**Kick-off memo: rack rear door cooler with fans**

Data-centre customers now fill racks with servers that give off more heat than the room's air conditioning can remove. They want a water-cooled door with fans that replaces a rack's rear door and takes the heat out before the air reaches the aisle.

**Rack.** 19-inch, 42 U, 800 mm wide and 2,000 mm high, standing 46 mm off the floor and anchored to it. Racks stand side by side, so the closed cooler stays within the 800 mm. It may add 275 mm in depth. The rear posts take M8 screws from inside, on lines 750 mm apart.

**Cooling.** 45 kW with server exhaust at about 40 °C. Air flow 10,000 m³/h, and 8,000 m³/h with one fan stopped. A failed fan must be exchangeable from the aisle while the others run.

**Water.** 12 °C, 120 l/min, 10 bar, from overhead hoses with G1 male ends. The cooler may lose 0.6 bar. Condensate leaves by a 16 mm hose under the rack. A leak must raise an alarm.

**Access.** One person opens the door at least 90 degrees, in a closed row and with the water running, to reach the full width of the 19-inch equipment.

**Power and safety.** 230 V through a C19 lead, 1.4 kW at most. A 12 mm finger must reach neither blades nor live parts.

**Mass.** 180 kg dry at most. Sites have a hoist.

**Business.** About 500 a year. This is a premium product: uptime sells it before price does. We are a sheet-metal and heat-exchanger shop. Our press makes fins up to 300 mm long, and this volume doesn't pay for moulds or castings.

**Design reasoning**

**What the brief comes down to**

- Water: 45 kW in 120 l/min warms it by 45,000 / (2 kg/s × 4,190) = 5.4 K.
- Pressure: 10 bar on a 38 mm sealed pin pushes with 1 N/mm² × 1,134 mm² = 1.13 kN.
- Weight: I allow 140 kg (1.4 kN) for the filled door with its fans.
- The hard part is the row: a deep door must open past its neighbour with water flowing through it.

**Layout**

1. **Coil in the door, fans in a second door on the aisle side.** Fans on the server side would sit in 40 °C air and be reachable only by opening the whole door. A separate module, 579 mm wide, opens on its own hinges to 88 degrees. Frame and door take 120 mm of depth and the module 125. With screw heads the total is 248 mm.

2. **Four fans.** Each moves 2,750 CFM (4,670 m³/h) in free air. With three fans and one stopped, the other two would need 4,000 m³/h each, 86% of free flow, which leaves little pressure for the coil. With four, the remaining three need 2,670 each. The input is 4 × 290 = 1,160 W plus the controls.

3. **A cell for each fan.** Three partitions reach to 2 mm from the fins, so the fans draw little air back through a stopped one. Flaps would do this too, but add moving parts and resistance.

**Getting water through a moving door**

4. **Hollow hinges instead of hoses.** A one-inch pressure hose needs a loop roughly 400 mm across and flexes at every opening. Here water enters a fixed hollow pin on the hinge axis, crosses the coil, leaves through the lower pin and returns up a fixed riser. Both G1 ports face up, 69 mm apart.

5. **Seals carry no load.** Acetal bushes carry the door. Its weight rests on a 46 mm collar: 1,400 N / 516 mm² = 2.7 MPa. Side load is 1,400 × 335 / 1,820 = about 260 N per hinge. The sockets clear the pins by 0.25 mm a side. Two O-rings in each are squeezed from 3 to 2.5 mm, or 17%. The pins can slide in the sockets, which takes up length errors.

6. **Arms of 10 mm S355.** The lower arm carries weight and water thrust 63 mm in front of the post: (2,530 × 63 + 1,130 × 31) / 1,850 mm³ = 105 MPa.

**Opening in a closed row**

7. **Axis 97 mm in from the rack's side and 27 mm behind the door's face.** An axis 30 mm from the side would drive the module some 40 mm into its neighbour at 100 degrees. A fixed cowl covers the strip beside the door.

8. **Bevelled module edges.** At 100 degrees a square corner would cut 9 mm into the next door's face.

9. **Stop at 100 degrees, by two damped stays.** The open door's back stands 245 mm from the rack's centre, just outside the 241 mm of 19-inch equipment, and leans away from its path.

**Coil**

10. **Two rows, 520 × 1,728 mm.** A third row adds 31 mm and breaks the depth limit. Twelve packs of 190 aluminium fins, each 62 × 288 mm to suit the press, give about 73 m².

11. **24 parallel paths of two hairpins each.** In 12 × 0.7 mm copper the water runs at 0.94 m/s. Half as many paths, twice as long, would raise the tubes' loss about sevenfold. Headers are 45 × 1.5 mm copper. At 10 bar their hoop stress is 14 MPa, or 21 MPa between the tube holes.

**Keeping water off the floor**

12. **A pan in the door and a fixed sump under the hinge.** The pan's spout stays over the sump at every door angle, so the drain hose never moves. The sump also lies under the lower hinge and riser, and holds the leak probe.

**Air seals and latches**

13. Foam strips between rack, frame, door and module are squeezed by a third. A flush swing handle turns a ramped cam behind a catch. Two lever latches close the module.

**Making**

- Skin, housing, caps, partitions, guard: laser-cut steel, folded where needed, powder coated. Large panels have a 4 mm inside radius.
- Frame: sawn box section, 30 mm deep with 3 mm walls, welded and vented.
- Arms: laser cut, then drilled after welding so that both hinges line up.
- Pins, sockets, nipple: turned stainless. Foot: milled stainless, closed by a welded plate.
- Pan and sump: folded and welded stainless.
- Fins pressed; hairpins bent to a 17.9 mm radius, about 1.5 diameters.
- Bought: fans with inlet guards, handle, latches, module hinges, stays, valves, seals, display, power supply, inlet, lifting eyes.

**Assembly**

1. Stack the fins between the end plates, lace in and expand the hairpins, braze on the headers and test under pressure.
2. Weld and coat frame, door and housing.
3. Fit pan, coil, hinge plates, handle and guard to the door. Push pivot, foot and riser into the lower hinge.
4. Lay the door in the frame, drop in the two port pins from above and screw both ends to the arms. The hinge plates have 0.75 mm of play a side on their studs for lining up.
5. Fit cowl, sump and stays, then the finished fan module.
6. Hoist the cooler by its two eyes and screw it to the rack with eight M8 screws.

**Check against the brief**

| Target | Verdict |
|---|---|
| Within 800 mm, 275 mm deep | Depth met: 248 mm. Width open: 800 mm as drawn leaves nothing for coating and weld tolerance, so the outer sides of frame, door and cowl must come in slightly |
| M8 screws, lines 750 mm apart | Met: eight screws |
| 45 kW | To be tested; estimate 50 kW, good to 10% |
| 10,000 m³/h; 8,000 with three fans | To be tested; estimates 12,400 and 9,300 |
| Fan exchange while others run | Met: four nuts and a fused plug for each fan, which passes the mains on when pulled; but with the module open they draw room air and the coil cools only passively |
| 10 bar | To be tested: stresses are low, but the brazed and welded joints need a proof test on every cooler |
| 0.6 bar loss | To be tested; rated at 0.54, though pins, headers and tubes come to an estimated 0.2 |
| G1 ports, 16 mm hose | Met: two G1 female ports, and a 16 mm nipple pointing under the rack |
| Leak alarm | To be tested: the outlet leaves 4.5 mm of water standing in the sump, so the probe's poles must sit above that |
| 90 degrees in a row, water on, full equipment width | Swing met: 100 degrees, though the stop must come down to about 95 to clear the next door's handle. The open door stands only about 4 mm clear of the equipment's width. To be tested: one person's pull at 10 bar |
| 230 V through a C19 lead, 1.4 kW | Met: C20 inlet, 1,185 W |
| 12 mm finger | Blades met: slots are 7 mm outside and 8 mm inside. Live parts open: they are enclosed or finger-safe except the inlet's lugs, which need boots that aren't in the model yet |
| 180 kg | To be weighed; estimate 150 kg |
| Cost | Not costed |

**Weak spots**

- At full swing the module passes the neighbour's handle by only about 1 mm, too little for a real row. This stays open: the stays' pins must move to stop the door at about 95 degrees, which leaves about 12 mm.
- At full fan speed the air leaves at an estimated 28 °C, so the room must take some heat; how much it can take is a question for the buyer.
- With one fan stopped, cooling falls to an estimated 38 kW. Whether that will do until the exchange must be asked too.
- The close flat fins cost air pressure, an estimated 66 Pa at 8,800 m³/h.
- Water runs at 2.5 to 2.7 m/s in the pins and ports.
- Nothing closes the door by itself.

design.py (build123d, millimetres) builds the pieces and their assembly, and ends with product, the parts list, where each made piece names the folder of its shop programs. Its other words: bodies: what moves as one, the first standing still; joins: how the copies of a body hold; joints: a tree, each at 0 in the pose drawn; stops: copies that meet at the end of a range; loops: pins that close a linkage; cables: drawn only; order: each copy with the way it comes from, and how far; show: about six seconds of the product at work; stands: false if it is held, hung or bolted down; mounted: what a wall, door or bench holds; part_of: the larger machine; yearly: how many are made in a year; spec: the ratings, loads, sizes and flows of such a product; tools: tool points with their payload. Part 1 of 3:

FILE: design.py
"""Active chilled-water rear door cooler, 50 kW, on an 800 mm server rack."""
from math import acos, atan2, cos, degrees, hypot, radians, sin, tan

from build123d import *

# x runs across the door, y from the door's face into the rack; heights count from the door's middle.
WIDTH, HEIGHT, RACK_HEIGHT = 800, 1954, 2000
TOP, FLOOR = HEIGHT / 2, RACK_HEIGHT - HEIGHT
SHEET, PLATE, ALU, GRILLE_T = 1.5, 3, 2, 2  # skins; rails, caps and brackets; coil casing; grilles
PANEL_R = 4  # inside radius on the large panels; all else is bent to a radius of its thickness
M3_CLEAR, M4_CLEAR, M5_CLEAR, M6_CLEAR, M8_CLEAR, M10_CLEAR = 3.4, 4.5, 5.5, 6.6, 9, 11
M3_CLINCH, M5_CLINCH, M5_STUD, M6_STUD, GROMMET_HOLE = 4.2, 6.4, 5, 6, 20

# Rack and frame: 1874 clear between the rails, for the 1867 of 42 U
RACK_DEPTH, RACK_OPENING, FRAME_Y, FRAME_FOOT, PLUG_T = 1100, (640, 1874), 90, 8, 4
LATCH_POST_W, HINGE_POST_W, BOX_D, BOX_WALL, BOX_R = 80, 130, 30, 3, 4.5
RACK_Y, LATCH_POST_X, HINGE_POST_X = FRAME_Y + BOX_D, SHEET - (WIDTH - LATCH_POST_W) / 2, (WIDTH - HINGE_POST_W) / 2
OPENING_L, OPENING_R = LATCH_POST_X + LATCH_POST_W / 2, HINGE_POST_X - HINGE_POST_W / 2
BOLT_X, BOLT_Z, RIVET_NUT_D, VENT_D = 375, (-820, -275, 275, 820), 11, 6
RACK_SEAL_W, DOOR_SEAL_X, SEAL_H, SEAL_BAND, SEAL_T, SEAL_GAP = 684, (-341, 289), 1922, 14, 7.5, 5
ARM_T, ARM_R, ARM_PRONG, ARM_BOND = 10, 33, -20, (-125, 45)
ARM_Z = TOP - ARM_T
LEFT_POST, RIGHT_POST = (-TOP - FRAME_FOOT + PLUG_T, TOP - PLUG_T), (-ARM_Z, ARM_Z)

# Water-carrying hinges
# The axis lies so far in and forward that door and fan module swing 100 degrees between bayed coolers.
AXIS_X, AXIS_Y, RISER_SPAN, RISER_ANGLE = 303, 27, 69, 28
PORT_D, PORT_PITCH, PORT_CORE, PORT_L, PORT_BORE_L = 33.25, 2.309, 30.9, 26, 36  # G1 female, ISO 228-1: 20 of full thread
JOURNAL_D, JOURNAL_L, WATERWAY, PINTLE_D, PINTLE_L, LEAD_IN = 38, 46.5, 32, 46, 106, 1.5
SOCKET_D, SOCKET_L, SOCKET_BORE, GROOVE_D, GROOVE_W, GROOVE_Z, CORD = 48, 24, 38.5, 43, 4.1, (9.5, 17.5), 3
BUSH_D, BUSH_BORE, BUSH_PRESS, FLANGE_D, BUSH_FLANGE, END_FLOAT, COLLAR_T = 44, JOURNAL_D + 0.2, 0.1, 48, 2, 2, 4  # pressing in takes half the play
FOOT_W, FOOT_H, FOOT_WALL, FOOT_ROOF, DRAIN_AT = 52, 40, 5, 8, (8, 12)  # the drain valve seals on the flat side, above the weld
PORT_PLATE_T, PORT_PLATE_W, EAR_D, EAR_SCREWS = 8, 58, 20, [(RISER_SPAN / 2, y) for y in (-34, 34)]
HINGE_PLATE_T, HINGE_PLATE_R, STUD_HOLE, HINGE_STUDS = 10, 29, 7.5, [(x, y) for x in (-105, -75) for y in (-7, 38)]
THRUST_Z = ARM_Z - PORT_PLATE_T - FOOT_H - COLLAR_T
RAIL_Z = THRUST_Z - BUSH_FLANGE - HINGE_PLATE_T - PLATE
COWL_X, COWL_Y, COWL_TAB, COWL_SCREW = AXIS_X + 46, 5, (28, 20), (384, 21)  # fixed cover round the riser, set back for the open module

# Door
CORE, COIL_Y = 82, 42.5  # the room between skin and guard, and its middle
BACK_Y = SHEET + CORE
DOOR_X, LATCH_WALL, DOOR_GAP, HINGE_WALL, SKIRT_Z = AXIS_X + 28, 16, 2, 62, SEAL_H / 2
NOTCH_X, RAIL_NOTCH_X, RAIL_SPAN = 259, AXIS_X - 48, (-390, AXIS_X - 26)  # skin and rails stop short of the fixed halves of the hinges
CENTRE_X = -32  # of coil and fan module: the headers need the wider side
PAN_SPAN, PAN_H, PAN_END_IN = (-341, RAIL_SPAN[1] - 1), 25, 3
PAN_SCREWS = [(x, -RAIL_Z + 16) for x in (-200, 140)]
SPOUT, SPOUT_D, SPOUT_L, SPOUT_HOLE = (AXIS_X - 48, 58), 16, 60, 24  # the bleed valve stands in the same hole of the top rail
RAIL_SCREWS_X, RAIL_SCREW_Z = (-300, -30, 240), RAIL_Z + 18
EYES = [(x, 58) for x in (-80, 130)]  # lifting eyes, sunk in the top rail on either side of the centre of mass
EYE_WASHER_D, EYE_WASHER_T = 28, 4  # spreads an eye's pull over the rail's web
MESH, MESH_WEB, GUARD_SPAN = (8, 24), 2, (-392, 292)  # 94% open
TAP = (205, 887)  # way of the pressure tube and the cables through the door
SKIN_BOND, RAIL_BOND = (170, 887), (170, 25)  # studs for the earth braids
LOOP_X, LOOP_Y = 140, -65  # what crosses a hinge lies in a loose loop, long enough for the full swing
HANDLE_X, HANDLE_Z, HANDLE_SIZE, HANDLE_CUT, HANDLE_SCREWS, HANDLE_PIVOT = -370, 115, (30, 245), (22, 200), (27, -197), 9
HANDLE_MID = sum(HANDLE_SCREWS) / 2
CAM_Y, CAM_T, CAM_W, CAM_REACH, CAM_SQUARE, RAMP_W, RAMP_ANGLE = 36, 4, 26, 32, 8, 9, 20
NOSE_T, NOSE_Z, HOOK_Z, HOOK_TOP = 12, 18, 36, 60  # the catch, above the handle's shaft

# Fixed sump under the lower hinge: the pan's spout stays over it at every angle of the door
SUMP_OUTLINE = [(232, 92), (232, -38), (342, -38), (398, 8), (398, 92)]
SUMP_DEPTH, SUMP_RIM, SUMP_FLANGE, SUMP_SCREWS = 33, 4, 26, [(x, 106) for x in (290, 380)]
NIPPLE_AT, NIPPLE_HOLE, HOSE_D, NIPPLE_BORE, PROBE_AT = (335, 12), 16.2, 16, 12, (262, 76)  # 5/8 inch hose, led back under the rack

# Coil: two staggered rows; 24 hairpins lead from the upper header on the hinge axis to the turning header, and 24 back to the lower
COIL_W, COIL_Z, FIN_T, FIN_D, FIN_COUNT, PACK_TUBES = 520, 9, 0.2, 62, 190, 8
PACKS, STACKS = 6, 2  # above and beside each other
TUBE_D, TUBE_WALL, TUBE_PITCH, ROW_PITCH = 12, 0.7, 36, 2 * (COIL_Y - AXIS_Y)
PACK_W, PACK_H = COIL_W / STACKS, PACK_TUBES * TUBE_PITCH
FIN_PITCH, COIL_H = PACK_W / FIN_COUNT, PACKS * PACK_H
COIL_L, COIL_R = CENTRE_X - COIL_W / 2, CENTRE_X + COIL_W / 2
FRONT_ROW = [(-ROW_PITCH / 2, TUBE_PITCH * (i + 0.25) - COIL_H / 2) for i in range(PACKS * PACK_TUBES)]
TUBES = FRONT_ROW + [(-y, -z) for y, z in FRONT_ROW]
FIN_HOLES = [(y, z) for y, z in TUBES if abs(z) < PACK_H / 2]
HEADER_D, HEADER_WALL, HEADER_END, BRAZE_GAP, BRAZE_LAP, BUNG_T = 45, 1.5, 22, 0.1, 6, 4  # 1.44 m/s at 120 l/min
SPIGOT_D, TURNING_X, VALVE_D = HEADER_D - 2 * HEADER_WALL - BRAZE_GAP, AXIS_X - 37, 10
HAIRPIN_X, HAIRPIN_R = COIL_L - 10, hypot(ROW_PITCH, TUBE_PITCH / 2) / 2
LONG_LEG, SHORT_LEG = [x - HEADER_D / 2 + 3.5 - HAIRPIN_X for x in (AXIS_X, TURNING_X)]
HEADER_HOLES, TURNING_HOLES = [[COIL_Z + z for y, z in TUBES if keep(y, z)] for keep in (lambda y, z: y < 0 < COIL_Z + z, lambda y, z: y > 0)]
SOCKET_Z = max(HEADER_HOLES) + HEADER_END
HEADER_SPAN, TURNING_SPAN = (BUNG_T / 2, SOCKET_Z), (min(TURNING_HOLES) - HEADER_END, max(TURNING_HOLES) + HEADER_END)
RISER_ENDS = (-THRUST_Z - COLLAR_T - BRAZE_LAP, SOCKET_Z)
CASING_LIP, CASING_FLANGE, CASING_SCREW, GUTTER_H, DRAIN_SLOTS, DRAIN_PITCH = 19, 28, 12, 14, 5, 100
COIL_SCREWS = [(CENTRE_X + s * (COIL_W / 2 + 16), z) for s in (-1, 1) for z in (-810, -270, 270, 810)]
CASING_SCREWS = [(y, s * (COIL_H / 2 + CASING_SCREW)) for s in (-1, 1) for y in (-20, 20)]
GUARD_SCREWS = COIL_SCREWS + [(x, s * RAIL_SCREW_Z) for s in (-1, 1) for x in RAIL_SCREWS_X]

# Fan module
MODULE_W, MODULE_D, SIDE_D, BEVEL, MODULE_GAP = 579, 125, 60, 55, 4
BEVEL_RUN = (MODULE_D - SIDE_D) / tan(radians(BEVEL))
WALL_X, FACE_Y = CENTRE_X + MODULE_W / 2, SHEET - MODULE_D  # right wall outside, face inside
CAP_Z = TOP - PLATE
FAN_Z, OPENING_D, STUD_R, FAN_LUG = (-712, -254, 204, 712), 384, 215, 3
GRILLE_D, GRILLE_HUB, RINGS, RING_PITCH, RING_WEB, STRUT_W, RIB_W, RIB_R = 400, 64, 18, 9, 2, 16, 6, 103
FAN_D, FAN_BOX, INLET_GUARD_Z, WIRE, WIRE_PITCH = 92, (OPENING_D / 2 + 23, 0, 45), 108, 1.5, 9.5  # slots of 8, over 20 from the blades
PARTITION_Z = [(a + b) / 2 for a, b in zip(FAN_Z, FAN_Z[1:])]
PARTITION_SCREW_X, PARTITION_SCREW_Z, PARTITION_LIP, PARTITION_LIP_L, TONGUE_W = (184, 184, 123), 17, 27, 450, 500
FACE_SCREWS = [(CENTRE_X + s * x, z + PARTITION_SCREW_Z) for x, z in zip(PARTITION_SCREW_X, PARTITION_Z) for s in (-1, 1)]
DISPLAY_SIZE, DISPLAY_CUT, DISPLAY_STUD, DISPLAY_Z = (88, 65), (70, 53), 40, PARTITION_Z[2]
LATCH_Z, LATCH_SIZE, LATCH_CUT, LATCH_STUD = (-616, 105), (45, 95), (32, 68), 41
KEEPER_DEPTH, KEEPER_Z, KEEPER_SPAN, LATCH_PIVOT = 24, 15, (-25, 65), -6
KEEPER_HOLES = [(COIL_SCREWS[0][0], z) for z in (-10, 50)]
KEEPER_SCREWS = [(x, z + dz) for z in LATCH_Z for x, dz in KEEPER_HOLES]
HINGE_Z, LEAF_T, LEAF_W, LEAF_H, LEAF_SCREW, LEAF_SCREWS_Z = (-850, 850), 6, 36, 45, 24, (-9, 9)
HINGE_X, HINGE_Y = WALL_X + LEAF_T, -LEAF_T
HINGE_SCREWS_Z = [z + dz for z in HINGE_Z for dz in LEAF_SCREWS_Z]
LEAF_SCREWS = [(HINGE_X + LEAF_SCREW, z) for z in HINGE_SCREWS_Z]

# Telescopic stays end the swing of door and module, at top and bottom; a door that swings at 1 rad/s puts 230 N on each damper
STAY_L, STAY_HALF, STAY_W, STAY_T, SHOULDER_D, SHOULDER_L, BOSS_D, BOSS_L = 540, 300, 18, 5.5, 8, 6, 30, 20
BRACKET_W, BRACKET_REACH, BRACKET_H, BRACKET_PIN, BRACKET_SCREWS = 70, 34, 26, 22, [(-25, -16), (25, -16)]
DOOR_STAY = Vector(172, 37), Vector(-189, SHEET + PLATE + BRACKET_PIN)  # pins on the hinge arm and on the door
MODULE_STAY = Vector(-215, -BRACKET_PIN), Vector(115, -55)  # pins on the door and on the cap
DOOR_STAY_Z, MODULE_STAY_Z = ARM_Z + ARM_T, CAP_Z - BOSS_L - SHOULDER_L
STAY_SCREWS = [(pin.X + x, z + dz) for pin, z in ((DOOR_STAY[1], DOOR_STAY_Z), (MODULE_STAY[0], MODULE_STAY_Z)) for x, dz in BRACKET_SCREWS]
ARM_PIN, ARM_COWL, *ARM_SUMP = [(x - AXIS_X, y - AXIS_Y) for x, y, *_ in (DOOR_STAY[0], COWL_SCREW, *SUMP_SCREWS)]
ARM_EARS = [tuple(Vector(ear).rotate(Axis.Z, RISER_ANGLE))[:2] for ear in EAR_SCREWS]

# Electrics on the module's right wall and top cap
GEAR_Y, BOARD_Z, SUPPLY_Z, TERMINAL_Z, ROOM_TAP_Z, EARTH_Z = -30, 545, 675, 785, 895, 935
BOARD_L, BOARD_W, BOARD_T, BOARD_RISE = 110, 44, 1.6, 8
BOARD_HOLES = [(x, y) for x in (-50, 50) for y in (-17, 17)]
FAN_PLUGS, DISPLAY_PLUG, LEAK_PLUG = [(x, -15) for x in (-38, -23, -8, 7)], (22, -15), (35, -15)
POWER_PLUG, ALARM_PLUG, SENSOR = (44, 0), (-34, 16), (26, 9)
SUPPLY_L, TERMINAL_L, UNIT_SCREWS = 90, 70, [(-25, 0), (25, 0)]
GEAR_SCREWS_Z = [z + dz for z in (SUPPLY_Z, TERMINAL_Z) for dz, _ in UNIT_SCREWS]
COVER_Z, COVER_RISE, COVER_SPAN, COVER_STANDOFF = (615, 735), 35, (480, 830), 7.1
INLET_X, INLET_Y, INLET_CUT, INLET_SCREW, DUCT_X, DUCT_Y = 190, -45, (60, 28), 36, 232, -35
ALARM_AT, ALARM_D = (190, -90), 12

UPRIGHT = (Align.CENTER, Align.CENTER, Align.MIN)
HANGING = (Align.CENTER, Align.CENTER, Align.MAX)
X, Y, Z = Vector(1, 0, 0), Vector(0, 1, 0), Vector(0, 0, 1)
RISER = Rot(0, 0, RISER_ANGLE)  # about the hinge axis, with x toward the riser
STUDS = PolarLocations(STUD_R, 4, 45).locations
BEVEL_IN = Vector(sin(radians(BEVEL)), cos(radians(BEVEL)), 0)
BEVEL_MID = Vector(CENTRE_X - (MODULE_W - BEVEL_RUN) / 2, -(MODULE_D + SIDE_D) / 2, 0)
LATCH_PLANES = [Plane(BEVEL_MID + Z * z, x_dir=BEVEL_IN.cross(Z), z_dir=-BEVEL_IN) for z in LATCH_Z]


def folded(t, *points, radius=None):
    """Section of a bent sheet along its middle line."""
    with BuildSketch() as section:
        with BuildLine():
            FilletPolyline(*points, radius=(radius or t) + t / 2)
        trace(line_width=t)
    return section.sketch


def channel(t, width, leg, other_leg=None):
    """U section with its back on the x axis, by its outside sizes; negative legs point down."""
    x, y = (width - t) / 2, t / 2 if leg > 0 else -t / 2
    return folded(t, (-x, leg), (-x, y), (x, y), (x, other_leg or leg))


def module_outline(inset):
    """Corners of the fan housing in plan, inset from its outside."""
    side, face = MODULE_W / 2 - inset, MODULE_W / 2 - BEVEL_RUN - inset * tan(radians(BEVEL / 2))
    half = [(side, -MODULE_GAP), (side, inset * tan(radians(45 - BEVEL / 2)) - SIDE_D), (face, inset - MODULE_D)]
    return [(CENTRE_X - x, y) for x, y in half] + [(CENTRE_X + x, y) for x, y in reversed(half)]


def pierce(plane, diameter, points, depth):
    """Round holes from a plane into the piece that is being built."""
    add([plane * Pos(*p) * Cylinder(diameter / 2, 2 * depth, mode=Mode.PRIVATE) for p in points], mode=Mode.SUBTRACT)


# ---------------------------------------------------------------- frame
def make_box_section(width, start, end):
    with BuildPart() as tube:
        with BuildSketch(Plane.XY.offset(start)):
            RectangleRounded(width, BOX_D, BOX_R)
            RectangleRounded(width - 2 * BOX_WALL, BOX_D - 2 * BOX_WALL, BOX_R - BOX_WALL, mode=Mode.SUBTRACT)
        extrude(amount=end - start)
    return tube.part


def make_post(width, span, bolt_x):
    with BuildPart() as post:
        add(make_box_section(width, *span))
        pierce(Plane.XZ.offset(-BOX_D / 2), RIVET_NUT_D, [(bolt_x, z) for z in BOLT_Z], 2 * BOX_WALL)
    return post.part


def make_frame_rail():
    with BuildPart() as rail:
        add(make_box_section(BOX_D, OPENING_L, OPENING_R))
        pierce(Plane.YZ.offset(BOX_D / 2), VENT_D, [(0, 0)], 2 * BOX_WALL)
    return rail.part


def make_side_strip():
    """Closes the frame on the latch side, up to the door's edge."""
    with BuildPart() as strip:
        Box(SHEET, RACK_Y - LATCH_WALL - DOOR_GAP, HEIGHT, align=(Align.MIN, Align.MAX, Align.CENTER))
    return strip.part


def make_hinge_arm(end):
    """Caps the hinge post; its prong carries a hinge and its horn a door stay. Its corner clears the open module, and lies within the sump's rim."""
    front, back, edge, (x, y) = FRAME_Y - AXIS_Y, RACK_Y - AXIS_Y, WIDTH / 2 - AXIS_X, ARM_PIN
    corner = [(edge - 36, -AXIS_Y), (edge - 6, 12 - AXIS_Y), (edge - 6, front), (edge, front)]
    with BuildPart() as arm:
        with BuildSketch():
            Circle(ARM_R)
            Polygon((0, -AXIS_Y), *corner, (edge, back), (x - 15, back), (x - 15, y - 12), (x + 15, y - 12), (x + 30, front),
                    (ARM_PRONG, front), (ARM_PRONG, 0), align=None)
            with Locations(ARM_PIN):
                Circle(3, mode=Mode.SUBTRACT)  # M6
            with Locations(ARM_COWL):
                Circle(M6_CLEAR / 2, mode=Mode.SUBTRACT)
            with Locations(ARM_EARS):
                Circle(4 if end > 0 else M8_CLEAR / 2, mode=Mode.SUBTRACT)  # M8
            with Locations([ARM_BOND] if end > 0 else ARM_SUMP):
                Circle(M5_STUD / 2, mode=Mode.SUBTRACT)  # earth stud, or M5
            if end > 0:
                with Locations(RISER), Locations((0, 0), (RISER_SPAN, 0)):
                    Circle(PINTLE_D / 2 + 0.5, mode=Mode.SUBTRACT)
        extrude(amount=ARM_T)
    return arm.part


def make_cowl():
    x, y, (reach, width) = (WIDTH - SHEET) / 2, COWL_Y + SHEET / 2, COWL_TAB
    with BuildPart() as cowl:
        with BuildSketch():
            add(folded(SHEET, (COWL_X, y), (x, y), (x, FRAME_Y - DOOR_GAP)))
        extrude(amount=ARM_Z - 2 * SHEET, both=True)
        with Locations((COWL_X, y, -ARM_Z)):
            Box(30, 2 * SHEET, 2 * (PORT_PLATE_T + DOOR_GAP), mode=Mode.SUBTRACT)  # clears the foot plate
        with BuildSketch(Plane.XZ.offset(-COWL_SCREW[1])):
            with Locations((WIDTH / 2, 0)):
                add(channel(SHEET, 2 * ARM_Z, reach), rotation=90)
        extrude(amount=width / 2, both=True)
        pierce(Plane.XY, M5_CLINCH, [COWL_SCREW], TOP)
    return cowl.part


def make_sump():
    """Floor, back wall and flange."""
    back, z = SUMP_OUTLINE[0][1] + SHEET / 2, SHEET / 2
    with BuildPart() as sump:
        with BuildSketch():
            Polygon(*SUMP_OUTLINE, align=None)
            offset(amount=SHEET, kind=Kind.INTERSECTION)
            with Locations((AXIS_X, back - 10)):
                Rectangle(WIDTH, 20, align=(Align.CENTER, Align.MIN), mode=Mode.SUBTRACT)
        extrude(amount=SHEET)
        with BuildSketch(Plane.YZ.offset(SUMP_OUTLINE[0][0] - SHEET)):
            add(folded(SHEET, (back - 10, z), (back, z), (back, SUMP_DEPTH - z), (back + SUMP_FLANGE, SUMP_DEPTH - z)))
        extrude(amount=SUMP_OUTLINE[-1][0] - SUMP_OUTLINE[0][0] + 2 * SHEET)
        pierce(Plane.XZ.offset(-back), NIPPLE_HOLE, [NIPPLE_AT], SHEET)
        pierce(Plane.XY.offset(SUMP_DEPTH), M6_CLEAR, SUMP_SCREWS, 2 * SHEET)
    return sump.part


def make_sump_wall():
    with BuildPart() as wall:
        with BuildSketch(Plane.XY.offset(SHEET)):
            add(folded(SHEET, *SUMP_OUTLINE))
        extrude(amount=SUMP_DEPTH - SUMP_RIM - SHEET)
        fillet(edges().filter_by(Axis.X).group_by(Axis.Y)[-1].group_by(Axis.Z)[0], SHEET)
    return wall.part


def make_catch():
    """Hook on the left post; the cam turns in behind its nose."""
    with BuildPart() as catch:
        with BuildSketch(Plane.YZ):
            Polygon((CAM_Y - NOSE_T, NOSE_Z), (CAM_Y, NOSE_Z), (CAM_Y, HOOK_Z), (FRAME_Y, HOOK_Z), (FRAME_Y, HOOK_TOP),
                    (CAM_Y - NOSE_T, HOOK_TOP), align=None)
            fillet(vertices().filter_by(lambda v: v.X < FRAME_Y - 1), 2)
        extrude(amount=CAM_T / 2, both=True)
    return catch.part


# ---------------------------------------------------------------- water-carrying hinge
JOURNAL_TIP = [(JOURNAL_D / 2 - 0.8, 0), (JOURNAL_D / 2, LEAD_IN)]
PINTLE_PROFILE = [*JOURNAL_TIP, (JOURNAL_D / 2, JOURNAL_L), (PINTLE_D / 2, JOURNAL_L), (PINTLE_D / 2, JOURNAL_L + PINTLE_L)]
PIVOT_PROFILE = [*JOURNAL_TIP, *[(d / 2, JOURNAL_L - END_FLOAT + z) for d, z in (
    (JOURNAL_D, 0), (PINTLE_D, 0), (PINTLE_D, COLLAR_T), (JOURNAL_D, COLLAR_T), (JOURNAL_D, COLLAR_T + FOOT_ROOF))]]
NIPPLE_PROFILE = [(HOSE_D / 2, SHEET), (HOSE_D / 2, 0), (10, 0), (10, -3), (HOSE_D / 2, -3), (HOSE_D / 2, -25),
                  (HOSE_D / 2 + 0.7, -27), (HOSE_D / 2 + 0.7, -28), (HOSE_D / 2 - 0.7, -33)]


def make_hollow(profile, bore):
    """A turned tube, from the radii and heights of its outside."""
    with BuildPart() as tube:
        with BuildSketch(Plane.XZ):
            Polygon((bore / 2, profile[0][1]), *profile, (bore / 2, profile[-1][1]), align=None)
        revolve(axis=Axis.Z)
    return tube.part


def make_pintle():
    """Fixed hollow pin with a water port; it draws out upward."""
    with BuildPart() as pintle:
        add(make_hollow(PINTLE_PROFILE, PORT_CORE))
        Cylinder(WATERWAY / 2, JOURNAL_L + PINTLE_L - PORT_BORE_L, align=UPRIGHT, mode=Mode.SUBTRACT)
        with Locations((0, 0, JOURNAL_L + PINTLE_L)):
            Hole(PORT_D / 2, PORT_L)
    return pintle.part


def make_pivot():
    """Fixed hollow pin of the lower hinge; the door stands on its collar and lifts off it."""
    return make_hollow(PIVOT_PROFILE, WATERWAY)

def make_socket():
    """Brazed to a pipe's end. Its two O-rings run and slide on a pin, which its bore clears."""
    with BuildPart() as socket:
        Cylinder(SOCKET_D / 2, SOCKET_L, align=UPRIGHT)
        Cylinder(SPIGOT_D / 2, BRAZE_LAP, align=HANGING)
        Hole(SOCKET_BORE / 2)
        with Locations([(0, 0, z) for z in GROOVE_Z]):
            Cylinder(GROOVE_D / 2, GROOVE_W, mode=Mode.SUBTRACT)
    return socket.part


def make_bush():
    """Takes the door's weight and side load, so that the seals carry none."""
    with BuildPart() as bush:
        Cylinder(FLANGE_D / 2, BUSH_FLANGE, align=UPRIGHT)
        Cylinder((BUSH_D + BUSH_PRESS) / 2, HINGE_PLATE_T, align=HANGING)
        Hole(BUSH_BORE / 2)
    return bush.part


def make_hinge_plate(bore=BUSH_D):
    """The play on its studs lets the bush be centred on the header's socket."""
    (x, front), (_, back) = min(HINGE_STUDS), max(HINGE_STUDS)
    with BuildPart() as plate:
        with BuildSketch():
            Polygon((x - 14, front - 12), (0, front - 12), (0, 20), (-30, back + 12), (x - 14, back + 12), align=None)
            Circle(HINGE_PLATE_R)
            Circle(bore / 2, mode=Mode.SUBTRACT)
            with Locations(HINGE_STUDS):
                Circle(STUD_HOLE / 2, mode=Mode.SUBTRACT)
            with Locations((SPOUT[0] - AXIS_X, SPOUT[1] - AXIS_Y)):
                Circle(SPOUT_HOLE / 2, mode=Mode.SUBTRACT)
        extrude(amount=HINGE_PLATE_T)
    return plate.part


def make_foot():
    """Leads the water from the lower hinge to the riser."""
    with BuildPart() as foot:
        with BuildSketch(Pos(RISER_SPAN / 2)):
            SlotCenterToCenter(RISER_SPAN, FOOT_W)
        extrude(amount=FOOT_H)
        with BuildSketch(Pos(RISER_SPAN / 2)):
            SlotCenterToCenter(RISER_SPAN, FOOT_W - 2 * FOOT_WALL)
        extrude(amount=FOOT_H - FOOT_ROOF, mode=Mode.SUBTRACT)
        with Locations((0, 0, FOOT_H)):
            Hole((JOURNAL_D + BRAZE_GAP) / 2)
        with Locations((RISER_SPAN, 0, FOOT_H)):
            CounterBoreHole(FOOT_W / 2 - FOOT_WALL, (HEADER_D + BRAZE_GAP) / 2, BRAZE_LAP)
        pierce(Plane.XZ.offset(FOOT_W / 2), VALVE_D, [DRAIN_AT], 2 * FOOT_WALL)  # M10 x 1
    return foot.part


def make_eared_plate(ports):
    """The port plate holds both pintles; the foot plate closes the foot."""
    with BuildPart() as plate:
        with BuildSketch():
            with Locations((RISER_SPAN / 2, 0)):
                SlotCenterToCenter(RISER_SPAN, PORT_PLATE_W if ports else FOOT_W)
                SlotCenterToCenter(2 * EAR_SCREWS[1][1], EAR_D, rotation=90)
            with Locations(EAR_SCREWS):
                Circle(M8_CLEAR / 2 if ports else 4, mode=Mode.SUBTRACT)  # M8
            if ports:
                with Locations((0, 0), (RISER_SPAN, 0)):
                    Circle(PINTLE_D / 2 + 0.15, mode=Mode.SUBTRACT)
        extrude(amount=PORT_PLATE_T)
    return plate.part


# ---------------------------------------------------------------- coil
def make_fin_pack():
    with BuildPart() as pack:
        with Locations([(0, 0, i * FIN_PITCH) for i in range(FIN_COUNT)]):
            Box(FIN_D, PACK_H, FIN_T, align=UPRIGHT)
        with Locations(FIN_HOLES):
            Cylinder(TUBE_D / 2 + FIN_T, PACK_W, align=UPRIGHT)  # drawn collars
            Hole(TUBE_D / 2)
    return pack.part


def make_hairpin():
    with BuildPart() as tube:
        with BuildLine():
            Line((LONG_LEG, 0), (0, 0))
            ThreePointArc((0, 0), (-HAIRPIN_R, HAIRPIN_R), (0, 2 * HAIRPIN_R))
            Line((0, 2 * HAIRPIN_R), (SHORT_LEG, 2 * HAIRPIN_R))
        with BuildSketch(Plane.YZ.offset(LONG_LEG)):
            Circle(TUBE_D / 2)
            Circle(TUBE_D / 2 - TUBE_WALL, mode=Mode.SUBTRACT)
        sweep()
    return tube.part


def make_pipe(span, holes=()):
    """A header, or the riser."""
    with BuildPart() as pipe:
        with BuildSketch(Plane.XY.offset(span[0])):
            Circle(HEADER_D / 2)
            Circle(HEADER_D / 2 - HEADER_WALL, mode=Mode.SUBTRACT)
        extrude(amount=span[1] - span[0])
        if holes:
            with Locations([Plane((-HEADER_D / 2, 0, z), x_dir=Y, z_dir=-X) for z in holes]):
                Hole((TUBE_D + BRAZE_GAP) / 2, 6)
    return pipe.part


def make_bung(vent=False):
    """Parts the two headers on the axis, or closes the turning header."""
    with BuildPart() as bung:
        Cylinder(HEADER_D / 2, BUNG_T)
        Cylinder(SPIGOT_D / 2, BUNG_T + 2 * BRAZE_LAP)
        if vent:
            with Locations((SPOUT[0] - TURNING_X, 0)):
                Hole(VALVE_D / 2)  # M10 x 1
    return bung.part


def make_end_plate(side):
    with BuildPart() as plate:
        with BuildSketch():
            add(channel(ALU, CORE, CASING_FLANGE), rotation=-90 * side)
        extrude(amount=COIL_H / 2 + CASING_LIP, both=True)
        pierce(Plane.YZ, TUBE_D + 0.3, TUBES, 2 * ALU)
        pierce(Plane.YZ, M4_CLEAR, CASING_SCREWS, 2 * ALU)
        pierce(Plane.XZ, M5_CLINCH, [(x - CENTRE_X - side * COIL_W / 2, z - COIL_Z) for x, z in COIL_SCREWS if x * side > 0], CORE)
        if side < 0:
            pierce(Plane.XZ.offset(CORE / 2), M5_CLINCH, [(x - COIL_L, z - COIL_Z) for x, z in KEEPER_SCREWS], 2 * ALU)
    return plate.part


def make_coil_rail():
    """Its lips turn toward the fins: the lower rail is a gutter, which drains into the pan."""
    with BuildPart() as rail:
        with BuildSketch(Plane.YZ), Locations((0, ALU)):
            add(channel(ALU, CORE, -GUTTER_H))
        extrude(amount=COIL_W / 2 - 3 * ALU, both=True)
        with BuildSketch(Plane.XZ):
            add(channel(ALU, COIL_W, CASING_LIP))
        extrude(amount=CORE / 2 - 3 * ALU, both=True)
        pierce(Plane.YZ, 3.3, [(y, CASING_SCREW) for y, z in CASING_SCREWS if z > 0], COIL_W)
        with BuildSketch():
            with GridLocations(DRAIN_PITCH, 0, DRAIN_SLOTS, 1):
                SlotOverall(FIN_D + 2, 8, rotation=90)
        extrude(amount=ALU, mode=Mode.SUBTRACT)
    return rail.part


# ---------------------------------------------------------------- door
def make_door_skin():
    left, right, y = (SHEET - WIDTH) / 2, DOOR_X - SHEET / 2, SHEET / 2
    with BuildPart() as skin:
        with BuildSketch():
            add(folded(SHEET, (left, LATCH_WALL), (left, y), (right, y), (right, HINGE_WALL), radius=PANEL_R))
        extrude(amount=TOP, both=True)
        with BuildSketch(Plane.XZ):
            with Locations([(NOTCH_X, s * (RAIL_Z + 51)) for s in (-1, 1)]):
                Rectangle(100, 100, align=(Align.MIN, Align.CENTER))
            with Locations((CENTRE_X, COIL_Z)):
                RectangleRounded(COIL_W, COIL_H - 2 * (GUTTER_H - ALU), 5)
            with Locations((HANDLE_X, HANDLE_Z + HANDLE_MID)):
                Rectangle(HANDLE_CUT[0] + 0.4, HANDLE_CUT[1] + 0.4)
        extrude(amount=-FRAME_Y, mode=Mode.SUBTRACT)
        pierce(Plane.XZ, M5_CLEAR, COIL_SCREWS + PAN_SCREWS + KEEPER_SCREWS, 2 * SHEET)
        pierce(Plane.XZ, M6_CLEAR, [(x, s * z) for s in (-1, 1) for x, z in STAY_SCREWS], 2 * SHEET)
        pierce(Plane.XZ, M5_CLINCH, LEAF_SCREWS, 2 * SHEET)
        pierce(Plane.XZ, M4_CLEAR, [(HANDLE_X, HANDLE_Z + z) for z in HANDLE_SCREWS], 2 * SHEET)
        pierce(Plane.XZ, GROMMET_HOLE, [TAP], 2 * SHEET)
        pierce(Plane.XZ, M5_STUD, [SKIN_BOND], 2 * SHEET)
    return skin.part


def make_door_rail(end):
    """Channel that opens to the door's end."""
    with BuildPart() as rail:
        with BuildSketch(Plane.YZ.offset(RAIL_SPAN[0])), Locations((COIL_Y, 0)):
            add(channel(PLATE, CORE, end * (TOP - 2 * PLATE - RAIL_Z), end * (SKIRT_Z - RAIL_Z)))
        extrude(amount=RAIL_SPAN[1] - RAIL_SPAN[0])
        with Locations((RAIL_NOTCH_X, 0)):
            Box(50, 2 * (SHEET + 3 * PLATE), HEIGHT, align=(Align.MIN, Align.CENTER, Align.CENTER), mode=Mode.SUBTRACT)
        pierce(Plane.XY, M6_STUD, [(AXIS_X + x, AXIS_Y + y) for x, y in HINGE_STUDS], PLATE)
        pierce(Plane.XY, SPOUT_HOLE, [SPOUT], PLATE)
        if end > 0:
            pierce(Plane.XY, M10_CLEAR, EYES, PLATE)
            pierce(Plane.XY, M5_STUD, [RAIL_BOND], PLATE)
        pierce(Plane.XZ.offset(-BACK_Y), M5_CLINCH, [(x, end * (RAIL_SCREW_Z - RAIL_Z)) for x in RAIL_SCREWS_X], 2 * PLATE)
        pierce(Plane.XZ, M5_CLINCH, [(x, end * (z - RAIL_Z)) for x, z in STAY_SCREWS], 2 * PLATE)
    return rail.part


def make_coil_guard():
    """Back of the door: open mesh over the fins, closed over bends and headers, and the seal's face."""
    (left, right), y, slant = GUARD_SPAN, SHEET / 2, BACK_Y - HINGE_WALL - 1
    cell_w, cell_h = COIL_W / MESH[0], COIL_H / MESH[1]
    with BuildPart() as guard:
        with Locations(((left + right) / 2, y)):
            Box(right - left, SHEET, 2 * SKIRT_Z)
        with BuildSketch():
            add(folded(SHEET, (right, y), (DOOR_X - SHEET - slant, y), (DOOR_X - SHEET, y - slant), radius=PANEL_R))
        extrude(amount=RAIL_Z, both=True)
        with BuildSketch(Plane.XZ):
            with Locations((CENTRE_X, COIL_Z)), GridLocations(cell_w, cell_h, *MESH):
                Rectangle(cell_w - MESH_WEB, cell_h - MESH_WEB)
            with Locations((HANDLE_X - 14, HANDLE_Z + (NOSE_Z + HOOK_TOP) / 2)):
                RectangleRounded(40, HOOK_TOP - NOSE_Z + 8, 3)  # the catch enters here
        extrude(amount=-SHEET, mode=Mode.SUBTRACT)
        pierce(Plane.XZ, M6_CLEAR, GUARD_SCREWS, 2 * SHEET)
        pierce(Plane.XZ, GROMMET_HOLE, [TAP], 2 * SHEET)
    return guard.part


def make_pan():
    with BuildPart() as pan:
        with BuildSketch(Plane.YZ.offset(PAN_SPAN[0])), Locations((COIL_Y, 0)):
            add(channel(SHEET, CORE, PAN_H))
        extrude(amount=PAN_SPAN[1] - PAN_SPAN[0])
        pierce(Plane.XY, SPOUT_D + 0.2, [SPOUT], 2 * SHEET)
        pierce(Plane.XZ, M5_CLINCH, [(x, z + RAIL_Z) for x, z in PAN_SCREWS], 3 * SHEET)
    return pan.part


def make_pan_end():
    with BuildPart() as end:
        with BuildSketch(Plane.YZ):
            Rectangle(CORE - 2 * SHEET, PAN_H - SHEET, align=(Align.CENTER, Align.MIN))
            fillet(vertices().group_by(Axis.Y)[0], SHEET)
        extrude(amount=SHEET / 2, both=True)
    return end.part


def make_spout():
    with BuildPart() as spout:
        Cylinder(SPOUT_D / 2, SPOUT_L, align=HANGING)
        Hole(SPOUT_D / 2 - SHEET)
    return spout.part


def make_nipple():
    return make_hollow(NIPPLE_PROFILE, NIPPLE_BORE)


def make_cam():
    """Its ground ramp draws the door onto the seal."""
    with BuildPart() as cam:
        with BuildSketch():
            with Locations((0, (CAM_REACH - CAM_W / 2) / 2)):
                RectangleRounded(CAM_W, CAM_REACH + CAM_W / 2, 2)
            Rectangle(CAM_SQUARE + 0.1, CAM_SQUARE + 0.1, mode=Mode.SUBTRACT)
        extrude(amount=CAM_T)
        with BuildSketch(Plane.XZ):
            with Locations((-CAM_W / 2, CAM_T)):
                Polygon((0, 0), (0, -RAMP_W * tan(radians(RAMP_ANGLE))), (RAMP_W, 0), align=None)
        extrude(amount=CAM_REACH, both=True, mode=Mode.SUBTRACT)
    return cam.part


def make_keeper():
    """A module latch's pawl bears on its slanted tab; the play in its screw holes sets the squeeze of the seal."""
    along = LATCH_PLANES[0].x_dir
    seat, x = BEVEL_MID + BEVEL_IN * (KEEPER_DEPTH + PLATE / 2), COIL_L - PLATE / 2
    knee, tip = seat + along * (x - seat.X) / along.X, seat + along * 12
    with BuildPart() as keeper:
        with BuildSketch(Plane.XY.offset(KEEPER_SPAN[0])):
            add(folded(PLATE, (x - 21, -PLATE / 2), (x, -PLATE / 2), (knee.X, knee.Y), (tip.X, tip.Y)))
        extrude(amount=KEEPER_SPAN[1] - KEEPER_SPAN[0])
        with Locations(Plane(seat + Z * KEEPER_Z, x_dir=along)):
            Box(28, 4 * PLATE, 60, align=HANGING, mode=Mode.SUBTRACT)  # the pawl swings through here
        pierce(Plane.XZ, M6_CLEAR, KEEPER_HOLES, 2 * PLATE)
    return keeper.part


def make_stay_bracket():
    with BuildPart() as bracket:
        with BuildSketch(Plane.YZ):
            add(folded(PLATE, (PLATE / 2, -BRACKET_H), (PLATE / 2, -PLATE / 2), (BRACKET_REACH, -PLATE / 2)))
        extrude(amount=BRACKET_W / 2, both=True)
        pierce(Plane.XY, 6.1, [(0, BRACKET_PIN)], 2 * PLATE)
        pierce(Plane.XZ, M5_CLINCH, BRACKET_SCREWS, 2 * PLATE)
    return bracket.part


def make_stay_boss():
    """Pivot of a module stay, screwed to the cap from outside."""
    with BuildPart() as boss:
        Cylinder(BOSS_D / 2, BOSS_L, align=UPRIGHT)
        Hole(3)  # M6
    return boss.part


# ---------------------------------------------------------------- fan module
def make_housing():
    wall = Plane.YZ.offset(WALL_X)
    with BuildPart() as housing:
        with BuildSketch():
            add(folded(SHEET, *module_outline(SHEET / 2), radius=PANEL_R))
        extrude(amount=TOP, both=True)
        face = Plane.XZ.offset(MODULE_D)
        pierce(face, OPENING_D, [(CENTRE_X, z) for z in FAN_Z], 2 * SHEET)
        pierce(face, M5_STUD, [(CENTRE_X + s.position.X, z + s.position.Y) for z in FAN_Z for s in STUDS], 2 * SHEET)  # flush studs
        pierce(face, M5_CLEAR, FACE_SCREWS, 2 * SHEET)
        pierce(face, M3_CLEAR, [(CENTRE_X + s * DISPLAY_STUD, DISPLAY_Z) for s in (-1, 1)], 2 * SHEET)
        with BuildSketch(face):
            with Locations((CENTRE_X, DISPLAY_Z)):
                Rectangle(DISPLAY_CUT[0] + 0.5, DISPLAY_CUT[1] + 0.5)
        extrude(amount=-SHEET, mode=Mode.SUBTRACT)
        with BuildSketch(*LATCH_PLANES):
            Rectangle(LATCH_CUT[0] + 0.5, LATCH_CUT[1] + 0.5)
            with GridLocations(0, 2 * LATCH_STUD, 1, 2):
                Circle(M4_CLEAR / 2)
        extrude(amount=-2 * SHEET, mode=Mode.SUBTRACT)
        pierce(wall, M5_CLINCH, [(HINGE_Y - LEAF_SCREW, z) for z in HINGE_SCREWS_Z], 2 * SHEET)
        pierce(wall, M3_CLINCH, [(GEAR_Y + y, BOARD_Z + x) for x, y in BOARD_HOLES], 2 * SHEET)
        pierce(wall, M3_CLEAR, [(GEAR_Y, z) for z in GEAR_SCREWS_Z], 2 * SHEET)
        pierce(wall, COVER_STANDOFF, [(GEAR_Y, z) for z in COVER_Z], 2 * SHEET)
        pierce(wall, M5_STUD, [(GEAR_Y, EARTH_Z)], 2 * SHEET)
        pierce(wall, GROMMET_HOLE, [(GEAR_Y, ROOM_TAP_Z)], 2 * SHEET)
    return housing.part


def make_cap(inlet):
    with BuildPart() as cap:
        with BuildSketch():
            Polygon(*module_outline(SHEET), align=None)
            fillet(vertices().filter_by(lambda v: v.Y < -SIDE_D / 2), PANEL_R)
            with Locations(MODULE_STAY[1]):
                Circle(M6_CLEAR / 2, mode=Mode.SUBTRACT)
            if inlet:
                with Locations((INLET_X, INLET_Y)):
                    Rectangle(INLET_CUT[0] + 0.5, INLET_CUT[1] + 0.5, mode=Mode.SUBTRACT)
                    with GridLocations(2 * INLET_SCREW, 0, 2, 1):
                        Circle(M3_CLINCH / 2, mode=Mode.SUBTRACT)
                with Locations(ALARM_AT):
                    Circle(ALARM_D / 2 + 0.25, mode=Mode.SUBTRACT)
        extrude(amount=PLATE)
    return cap.part


def make_partition(display):
    """Shelf between two fans; its tongue reaches to the fins, so that no fan draws through a stopped one. The upper one is notched for the display."""
    y, z = FACE_Y + SHEET / 2, SHEET / 2
    with BuildPart() as partition:
        with BuildSketch():
            Polygon(*module_outline(SHEET + 1), align=None)
            with Locations((CENTRE_X, (FACE_Y + 2 * SHEET - MODULE_GAP) / 2)):
                Rectangle(MODULE_W, -FACE_Y - 2 * SHEET - MODULE_GAP, mode=Mode.INTERSECT)
            with Locations((CENTRE_X, 0)):
                RectangleRounded(TONGUE_W, 2 * (COIL_Y - FIN_D / 2 - DOOR_GAP), 2)
            with Locations((DUCT_X, DUCT_Y)):
                Circle(GROMMET_HOLE / 2, mode=Mode.SUBTRACT)
        extrude(amount=SHEET)
        with BuildSketch(Plane.YZ.offset(CENTRE_X)):
            add(folded(SHEET, (y, PARTITION_LIP), (y, z), (y + 10, z)))
        extrude(amount=PARTITION_LIP_L / 2, both=True)
        x = PARTITION_SCREW_X[2 if display else 0]
        pierce(Plane.XZ.offset(-y), M5_CLINCH, [(CENTRE_X + s * x, PARTITION_SCREW_Z) for s in (-1, 1)], SHEET)
        if display:
            with Locations((CENTRE_X, FACE_Y)):
                Box(100, 60, 2 * PARTITION_LIP, mode=Mode.SUBTRACT)
    return partition.part

def make_grille():
    with BuildSketch() as slots:
        for i in range(RINGS, 0, -1):
            Circle(GRILLE_HUB / 2 + i * RING_PITCH - RING_WEB)
            Circle(GRILLE_HUB / 2 + (i - 1) * RING_PITCH, mode=Mode.SUBTRACT)
        with PolarLocations(0, 2, 45, 180):
            Rectangle(GRILLE_D, STRUT_W, mode=Mode.SUBTRACT)
        with PolarLocations(RIB_R, 4):
            Rectangle(GRILLE_D / 2, RIB_W, align=(Align.MIN, Align.CENTER), mode=Mode.SUBTRACT)
    with BuildPart() as grille:
        with BuildSketch():
            Circle(GRILLE_D / 2)
            with PolarLocations(STUD_R - 15, 4, 45):
                SlotCenterToCenter(30, 22)
            with PolarLocations(STUD_R, 4, 45):
                Circle(M6_CLEAR / 2, mode=Mode.SUBTRACT)
            add(slots.sketch, mode=Mode.SUBTRACT)
        extrude(amount=GRILLE_T)
    return grille.part


def make_control_cover():
    with BuildPart() as cover:
        with BuildSketch(Plane.XY.offset(COVER_SPAN[0])):
            add(folded(SHEET, (-SHEET / 2, -28), (-SHEET / 2, 24.5), (COVER_RISE - 7, 24.5)))
        extrude(amount=COVER_SPAN[1] - COVER_SPAN[0])
        pierce(Plane.YZ, M4_CLEAR, [(0, z) for z in COVER_Z], 2 * SHEET)
    return cover.part


def make_control_board():
    with BuildPart() as board:
        Box(BOARD_L, BOARD_W, BOARD_T, align=UPRIGHT)
        with Locations(BOARD_HOLES):
            Hole(1.6)
    return board.part


# ---------------------------------------------------------------- bought units
def make_rack():
    with BuildPart() as rack:
        with Locations((0, RACK_DEPTH / 2)):
            Box(WIDTH, RACK_DEPTH, HEIGHT)
            Box(WIDTH - 4, RACK_DEPTH - 20, HEIGHT - 4, mode=Mode.SUBTRACT)
            Box(RACK_OPENING[0], RACK_DEPTH, RACK_OPENING[1], mode=Mode.SUBTRACT)
            with GridLocations(450 + 40, 740, 2, 2):
                Box(40, 2, HEIGHT - 4)  # 19-inch posts
            with Locations((0, 0, -TOP)), GridLocations(WIDTH - 200, RACK_DEPTH - 200, 2, 2):
                Cylinder(20, FLOOR, align=HANGING)
        Box(RACK_SEAL_W + 4, 2 * SEAL_GAP, SEAL_H + 4, mode=Mode.SUBTRACT)  # rebate of the rack's own door
        bolts = [(s * BOLT_X, z) for s in (-1, 1) for z in BOLT_Z]
        pierce(Plane.XZ, 9, bolts, 12)
        pierce(Plane.XZ, 16, bolts, 1)
    return rack.part


def make_seal(width, height, band, thickness):
    with BuildPart() as seal:
        Box(width, height, thickness, align=UPRIGHT)
        Box(width - 2 * band, height - 2 * band, thickness, align=UPRIGHT, mode=Mode.SUBTRACT)
    return seal.part


def make_plug():
    with BuildPart() as plug:
        with BuildSketch():
            RectangleRounded(LATCH_POST_W, BOX_D, BOX_R)
        extrude(amount=PLUG_T)
        with BuildSketch():
            RectangleRounded(LATCH_POST_W - 2 * BOX_WALL, BOX_D - 2 * BOX_WALL, BOX_R - BOX_WALL)
        extrude(amount=-12)
    return plug.part


def make_fan_frame():
    """Wall ring, struts, stator and terminal box; the air leaves at z = 0."""
    r = OPENING_D / 2
    with BuildPart() as frame:
        with BuildSketch(Plane.XZ):
            Polygon((r, 0), (r + 3, 0), (r + 3, 80), (r + 11, FAN_D), (r + 8, FAN_D), (r, 80), align=None)
        revolve(axis=Axis.Z)
        Cylinder(50, 40, align=UPRIGHT)
        Cylinder(6, 78, align=UPRIGHT)
        with PolarLocations(0, 2, 45, 180):
            Box(2 * r + 2, 12, 14, align=UPRIGHT)
        with PolarLocations(STUD_R, 4, 45):
            with Locations((-6, 0)):
                Box(32, 22, FAN_LUG, align=UPRIGHT)
            Hole(M5_CLEAR / 2)
        with Locations(FAN_BOX):
            Box(22, 50, 40, align=(Align.MAX, Align.CENTER, Align.CENTER))
        pierce(Plane.YZ.offset(FAN_BOX[0]), 16, [FAN_BOX[1:]], 10)
    return frame.part


def make_inlet_guard():
    """Wire basket on the fan's mouth, with square wire."""
    r = OPENING_D / 2 + 9.5
    with BuildPart() as guard:
        with BuildSketch(Plane.XZ):
            with Locations([(r - i * WIRE_PITCH, INLET_GUARD_Z) for i in range(int(r / WIRE_PITCH) - 1)] + [(r, (FAN_D + INLET_GUARD_Z) / 2)]):
                Rectangle(WIRE, WIRE)
        revolve(axis=Axis.Z)
        with Locations((0, 0, INLET_GUARD_Z)):
            Cylinder(14, WIRE)
            with PolarLocations(0, 3, 0, 180):
                Box(2 * r, 3, WIRE)
        with Locations((0, 0, FAN_D)), PolarLocations(r, 6):
            Box(3, 3, INLET_GUARD_Z - FAN_D + WIRE / 2, align=UPRIGHT)
    return guard.part


def make_fan_plug():
    """The mains runs on through the T to the next fan, also when it is pulled."""
    with BuildPart() as plug:
        add(make_turned((16, -8, 0), (20, 0, 10)))
        with Locations((0, 0, 10)):
            Box(20, 44, 16, align=UPRIGHT)
    return plug.part


def make_eye_bolt():
    with BuildPart() as eye:
        add(make_turned((10, -17, 0), (25, 0, 8)))
        with Locations((0, 0, 22.5)):
            Torus(17.5, 5, rotation=(90, 0, 0))
    return eye.part


def make_leak_probe():
    with BuildPart() as probe:
        Box(30, 14, 12, align=UPRIGHT)
    return probe.part


def make_impeller():
    with BuildPart() as blade:
        for radius, chord, pitch in ((40, 62, 38), (120, 120, 20), (192, 165, 14)):
            with BuildSketch(Plane.YZ.offset(radius)):
                with Locations((0, 64)):
                    Rectangle(chord, 3, rotation=pitch)
        loft()
        Cylinder(OPENING_D / 2 - 3, 100, align=UPRIGHT, mode=Mode.INTERSECT)
    with BuildPart() as impeller:
        with Locations((0, 0, 40.2)):
            Cylinder(55, 48, align=UPRIGHT)
        with PolarLocations(0, 5):
            add(blade.part)
        Cylinder(6.05, 80, align=UPRIGHT, mode=Mode.SUBTRACT)
    return impeller.part


def make_handle_dish():
    """The swing handle's pieces stand on the door's face, about its shaft, with z outward."""
    with BuildPart() as dish:
        with BuildSketch():
            with Locations((0, HANDLE_MID)):
                RectangleRounded(*HANDLE_SIZE, 8)
        extrude(amount=8)
        with Locations((0, HANDLE_MID)):
            Box(*HANDLE_CUT, 14, align=HANGING)
        Cylinder(10, CAM_Y - 0.2, align=HANGING)
        with Locations((0, -81, 4.5)):
            Box(17, 162, 4, align=UPRIGHT, mode=Mode.SUBTRACT)
        with Locations((0, 0, 1)):
            Cylinder(12, 7, align=UPRIGHT, mode=Mode.SUBTRACT)
        Hole(6.05)
        with Locations((0, -178, 8)):
            Cylinder(8, 3, align=UPRIGHT)  # lock barrel
            Box(2, 9, 6, mode=Mode.SUBTRACT)
        pierce(Plane.XY, 4, [(0, z) for z in HANDLE_SCREWS], 6.5)
    return dish.part


def make_handle_shaft():
    with BuildPart() as shaft:
        with Locations((0, 0, 1)):
            Cylinder(6, CAM_Y + 1, align=HANGING)
            Cylinder(10, 3, align=UPRIGHT)
            Box(6, 8, 11, align=UPRIGHT)
        Box(CAM_SQUARE, CAM_SQUARE, CAM_Y + CAM_T - 0.2, align=HANGING)
        with Locations((0, 0, HANDLE_PIVOT)):
            Cylinder(2, 16, rotation=(0, 90, 0))
        pierce(Plane.XY.offset(-CAM_Y - CAM_T), 6, [(0, 0)], 14)
    return shaft.part


def make_handle_lever():
    with BuildPart() as lever:
        with BuildSketch(Plane.YZ):
            with Locations((-78, HANDLE_PIVOT)):
                SlotCenterToCenter(156, 8)
            with Locations((0, HANDLE_PIVOT)):
                Circle(2.05, mode=Mode.SUBTRACT)
        extrude(amount=8, both=True)
        Box(6.2, 16, 30, mode=Mode.SUBTRACT)
    return lever.part


def make_latch_body():
    with BuildPart() as body:
        with BuildSketch():
            RectangleRounded(*LATCH_SIZE, 4)
        extrude(amount=3)
        Box(*LATCH_CUT, 20, align=HANGING)
        with GridLocations(0, 2 * LATCH_STUD, 1, 2):
            Cylinder(2, 7, align=HANGING)
        with Locations((0, 4)):
            Box(25, 54, 50, mode=Mode.SUBTRACT)
        with Locations((0, -31, 3)):
            Box(25, 12, 3, mode=Mode.SUBTRACT)  # trigger
        with Locations((0, KEEPER_Z, LATCH_PIVOT)):
            Cylinder(2, 26, rotation=(0, 90, 0))
    return body.part


def make_latch_lever():
    under = -KEEPER_DEPTH - PLATE
    with BuildPart() as lever:
        with BuildSketch(Plane.YZ):
            Polygon((-22.5, 3), (-22.5, -1), (5, -1), (5, under - 6), (27, under - 6), (27, under), (11, under),
                    (11, -10), (20, -10), (20, -1), (30, -1), (30, 3), align=None)
            with Locations((KEEPER_Z, LATCH_PIVOT)):
                Circle(2.05, mode=Mode.SUBTRACT)
        extrude(amount=12.3, both=True)
    return lever.part


def make_leaf(fixed):
    """Half of a screw-on hinge, about its pin; the leaves meet at 90 degrees."""
    turn = 0 if fixed else -90
    with BuildPart() as leaf:
        with Locations(Rot(0, 0, turn) * Pos(LEAF_W / 2, LEAF_T / 2 if fixed else -LEAF_T / 2)):
            Box(LEAF_W, LEAF_T, LEAF_H)
        Cylinder(LEAF_T, LEAF_H)
        with Locations([(0, 0, 0)] if fixed else [(0, 0, -LEAF_H / 2), (0, 0, LEAF_H / 2)]):
            Cylinder(LEAF_T + 0.2, LEAF_H / 2 + (0.2 if fixed else 0), mode=Mode.SUBTRACT)
        Cylinder(3 if fixed else 3.05, LEAF_H, mode=Mode.ADD if fixed else Mode.SUBTRACT)
        with Locations([Plane((LEAF_SCREW, 0, z), z_dir=-Y) if fixed else Plane((0, -LEAF_SCREW, z), z_dir=X) for z in LEAF_SCREWS_Z]):
            CounterSinkHole(M5_CLEAR / 2, 5.6, LEAF_T, 90)
    return leaf.part


def make_stay_sleeve():
    """Each half of a stay has its eye at the origin; the bar's rivet ends its stroke in the sleeve's slot."""
    with BuildPart() as sleeve:
        Cylinder(STAY_W / 2, STAY_T)
        with Locations((STAY_HALF / 2, 0)):
            Box(STAY_HALF, STAY_W, STAY_T)
        with Locations((STAY_L - STAY_HALF, 0)):
            Box(60, STAY_W + 12, STAY_T)  # end damper
        with Locations((STAY_HALF / 2 + 20, 0)):
            Box(STAY_HALF, 12.2, PLATE + 0.2, mode=Mode.SUBTRACT)
        with BuildSketch():
            SlotCenterPoint((STAY_L - STAY_HALF - 100, 0), (STAY_L - STAY_HALF + 10 - 0.1, 0), 5.2)
        extrude(amount=STAY_T, both=True, mode=Mode.SUBTRACT)
        Hole(SHOULDER_D / 2 + 0.1)
    return sleeve.part


def make_stay_bar():
    with BuildPart() as bar:
        Cylinder(STAY_W / 2, STAY_T)
        with Locations((-STAY_HALF / 2, 0)):
            Box(STAY_HALF, 12, PLATE)
        with Locations((10 - STAY_HALF, 0)):
            Cylinder(2.5, STAY_T)
        Hole(SHOULDER_D / 2 + 0.1)
    return bar.part


def make_display():
    with BuildPart() as display:
        with BuildSketch():
            RectangleRounded(*DISPLAY_SIZE, 2)
        extrude(amount=2.5)
        Box(*DISPLAY_CUT, 18, align=HANGING)
        with Locations((0, 0, 2.5)):
            Box(*DISPLAY_CUT, 1, mode=Mode.SUBTRACT)
        with GridLocations(2 * DISPLAY_STUD, 0, 2, 1):
            Cylinder(1.5, 6, align=HANGING)
    return display.part


def make_inlet():
    """IEC 60320 C20, with its fuse and switch beside it."""
    with BuildPart() as inlet:
        Box(2 * INLET_SCREW + 10, 34, 2.5, align=UPRIGHT)
        Box(*INLET_CUT, 28, align=HANGING)
        with GridLocations(2 * INLET_SCREW, 0, 2, 1):
            Hole(M3_CLEAR / 2)
        with Locations((12, 0, 2.5)):
            Box(29, 21, 20, align=HANGING, mode=Mode.SUBTRACT)
        with Locations((12 - 6.5, -4, -17.5), (12 + 6.5, -4, -17.5)):
            Box(6, 2, 14, align=UPRIGHT)
        with Locations((12, 4, -17.5)):
            Box(6, 2, 17, align=UPRIGHT)
        with Locations((-16, 0, 2.5)):
            Box(12, 20, 1, align=UPRIGHT)
    return inlet.part


def make_wall_unit(length, height):
    """Closed electrical unit with two M3 threads in its base."""
    with BuildPart() as unit:
        Box(length, 40, height, align=UPRIGHT)
        pierce(Plane.XY, 3, UNIT_SCREWS, 6)
    return unit.part


def make_turned(*steps, bore=0):
    """A small standard part from its steps: diameter, from, to."""
    with BuildPart() as part:
        for diameter, start, end in steps:
            with Locations((0, 0, start)):
                Cylinder(diameter / 2, end - start, align=UPRIGHT)
        if bore:
            Hole(bore / 2)
    return part.part


def make_screw(d, length, head_d, head_h, head="button"):
    with BuildPart() as screw:
        Cylinder(d / 2, length, align=HANGING)
        if head == "sunk":
            Cone(d / 2, head_d / 2, head_h, align=HANGING)
        else:
            Cylinder(head_d / 2, head_h, align=UPRIGHT)
            fillet(edges().sort_by(Axis.Z)[-1], head_h * (0.75 if head == "button" else 0.1))
        with BuildSketch(Plane.XY.offset(0 if head == "sunk" else head_h)):
            RegularPolygon(0.35 * d, 6)
        extrude(amount=-0.6 * head_h, mode=Mode.SUBTRACT)
    return screw.part


def make_nut(d, flats, height):
    with BuildPart() as nut:
        with BuildSketch():
            RegularPolygon(flats / 2, 6, major_radius=False)
            Circle(d / 2, mode=Mode.SUBTRACT)
        extrude(amount=height)
    return nut.part
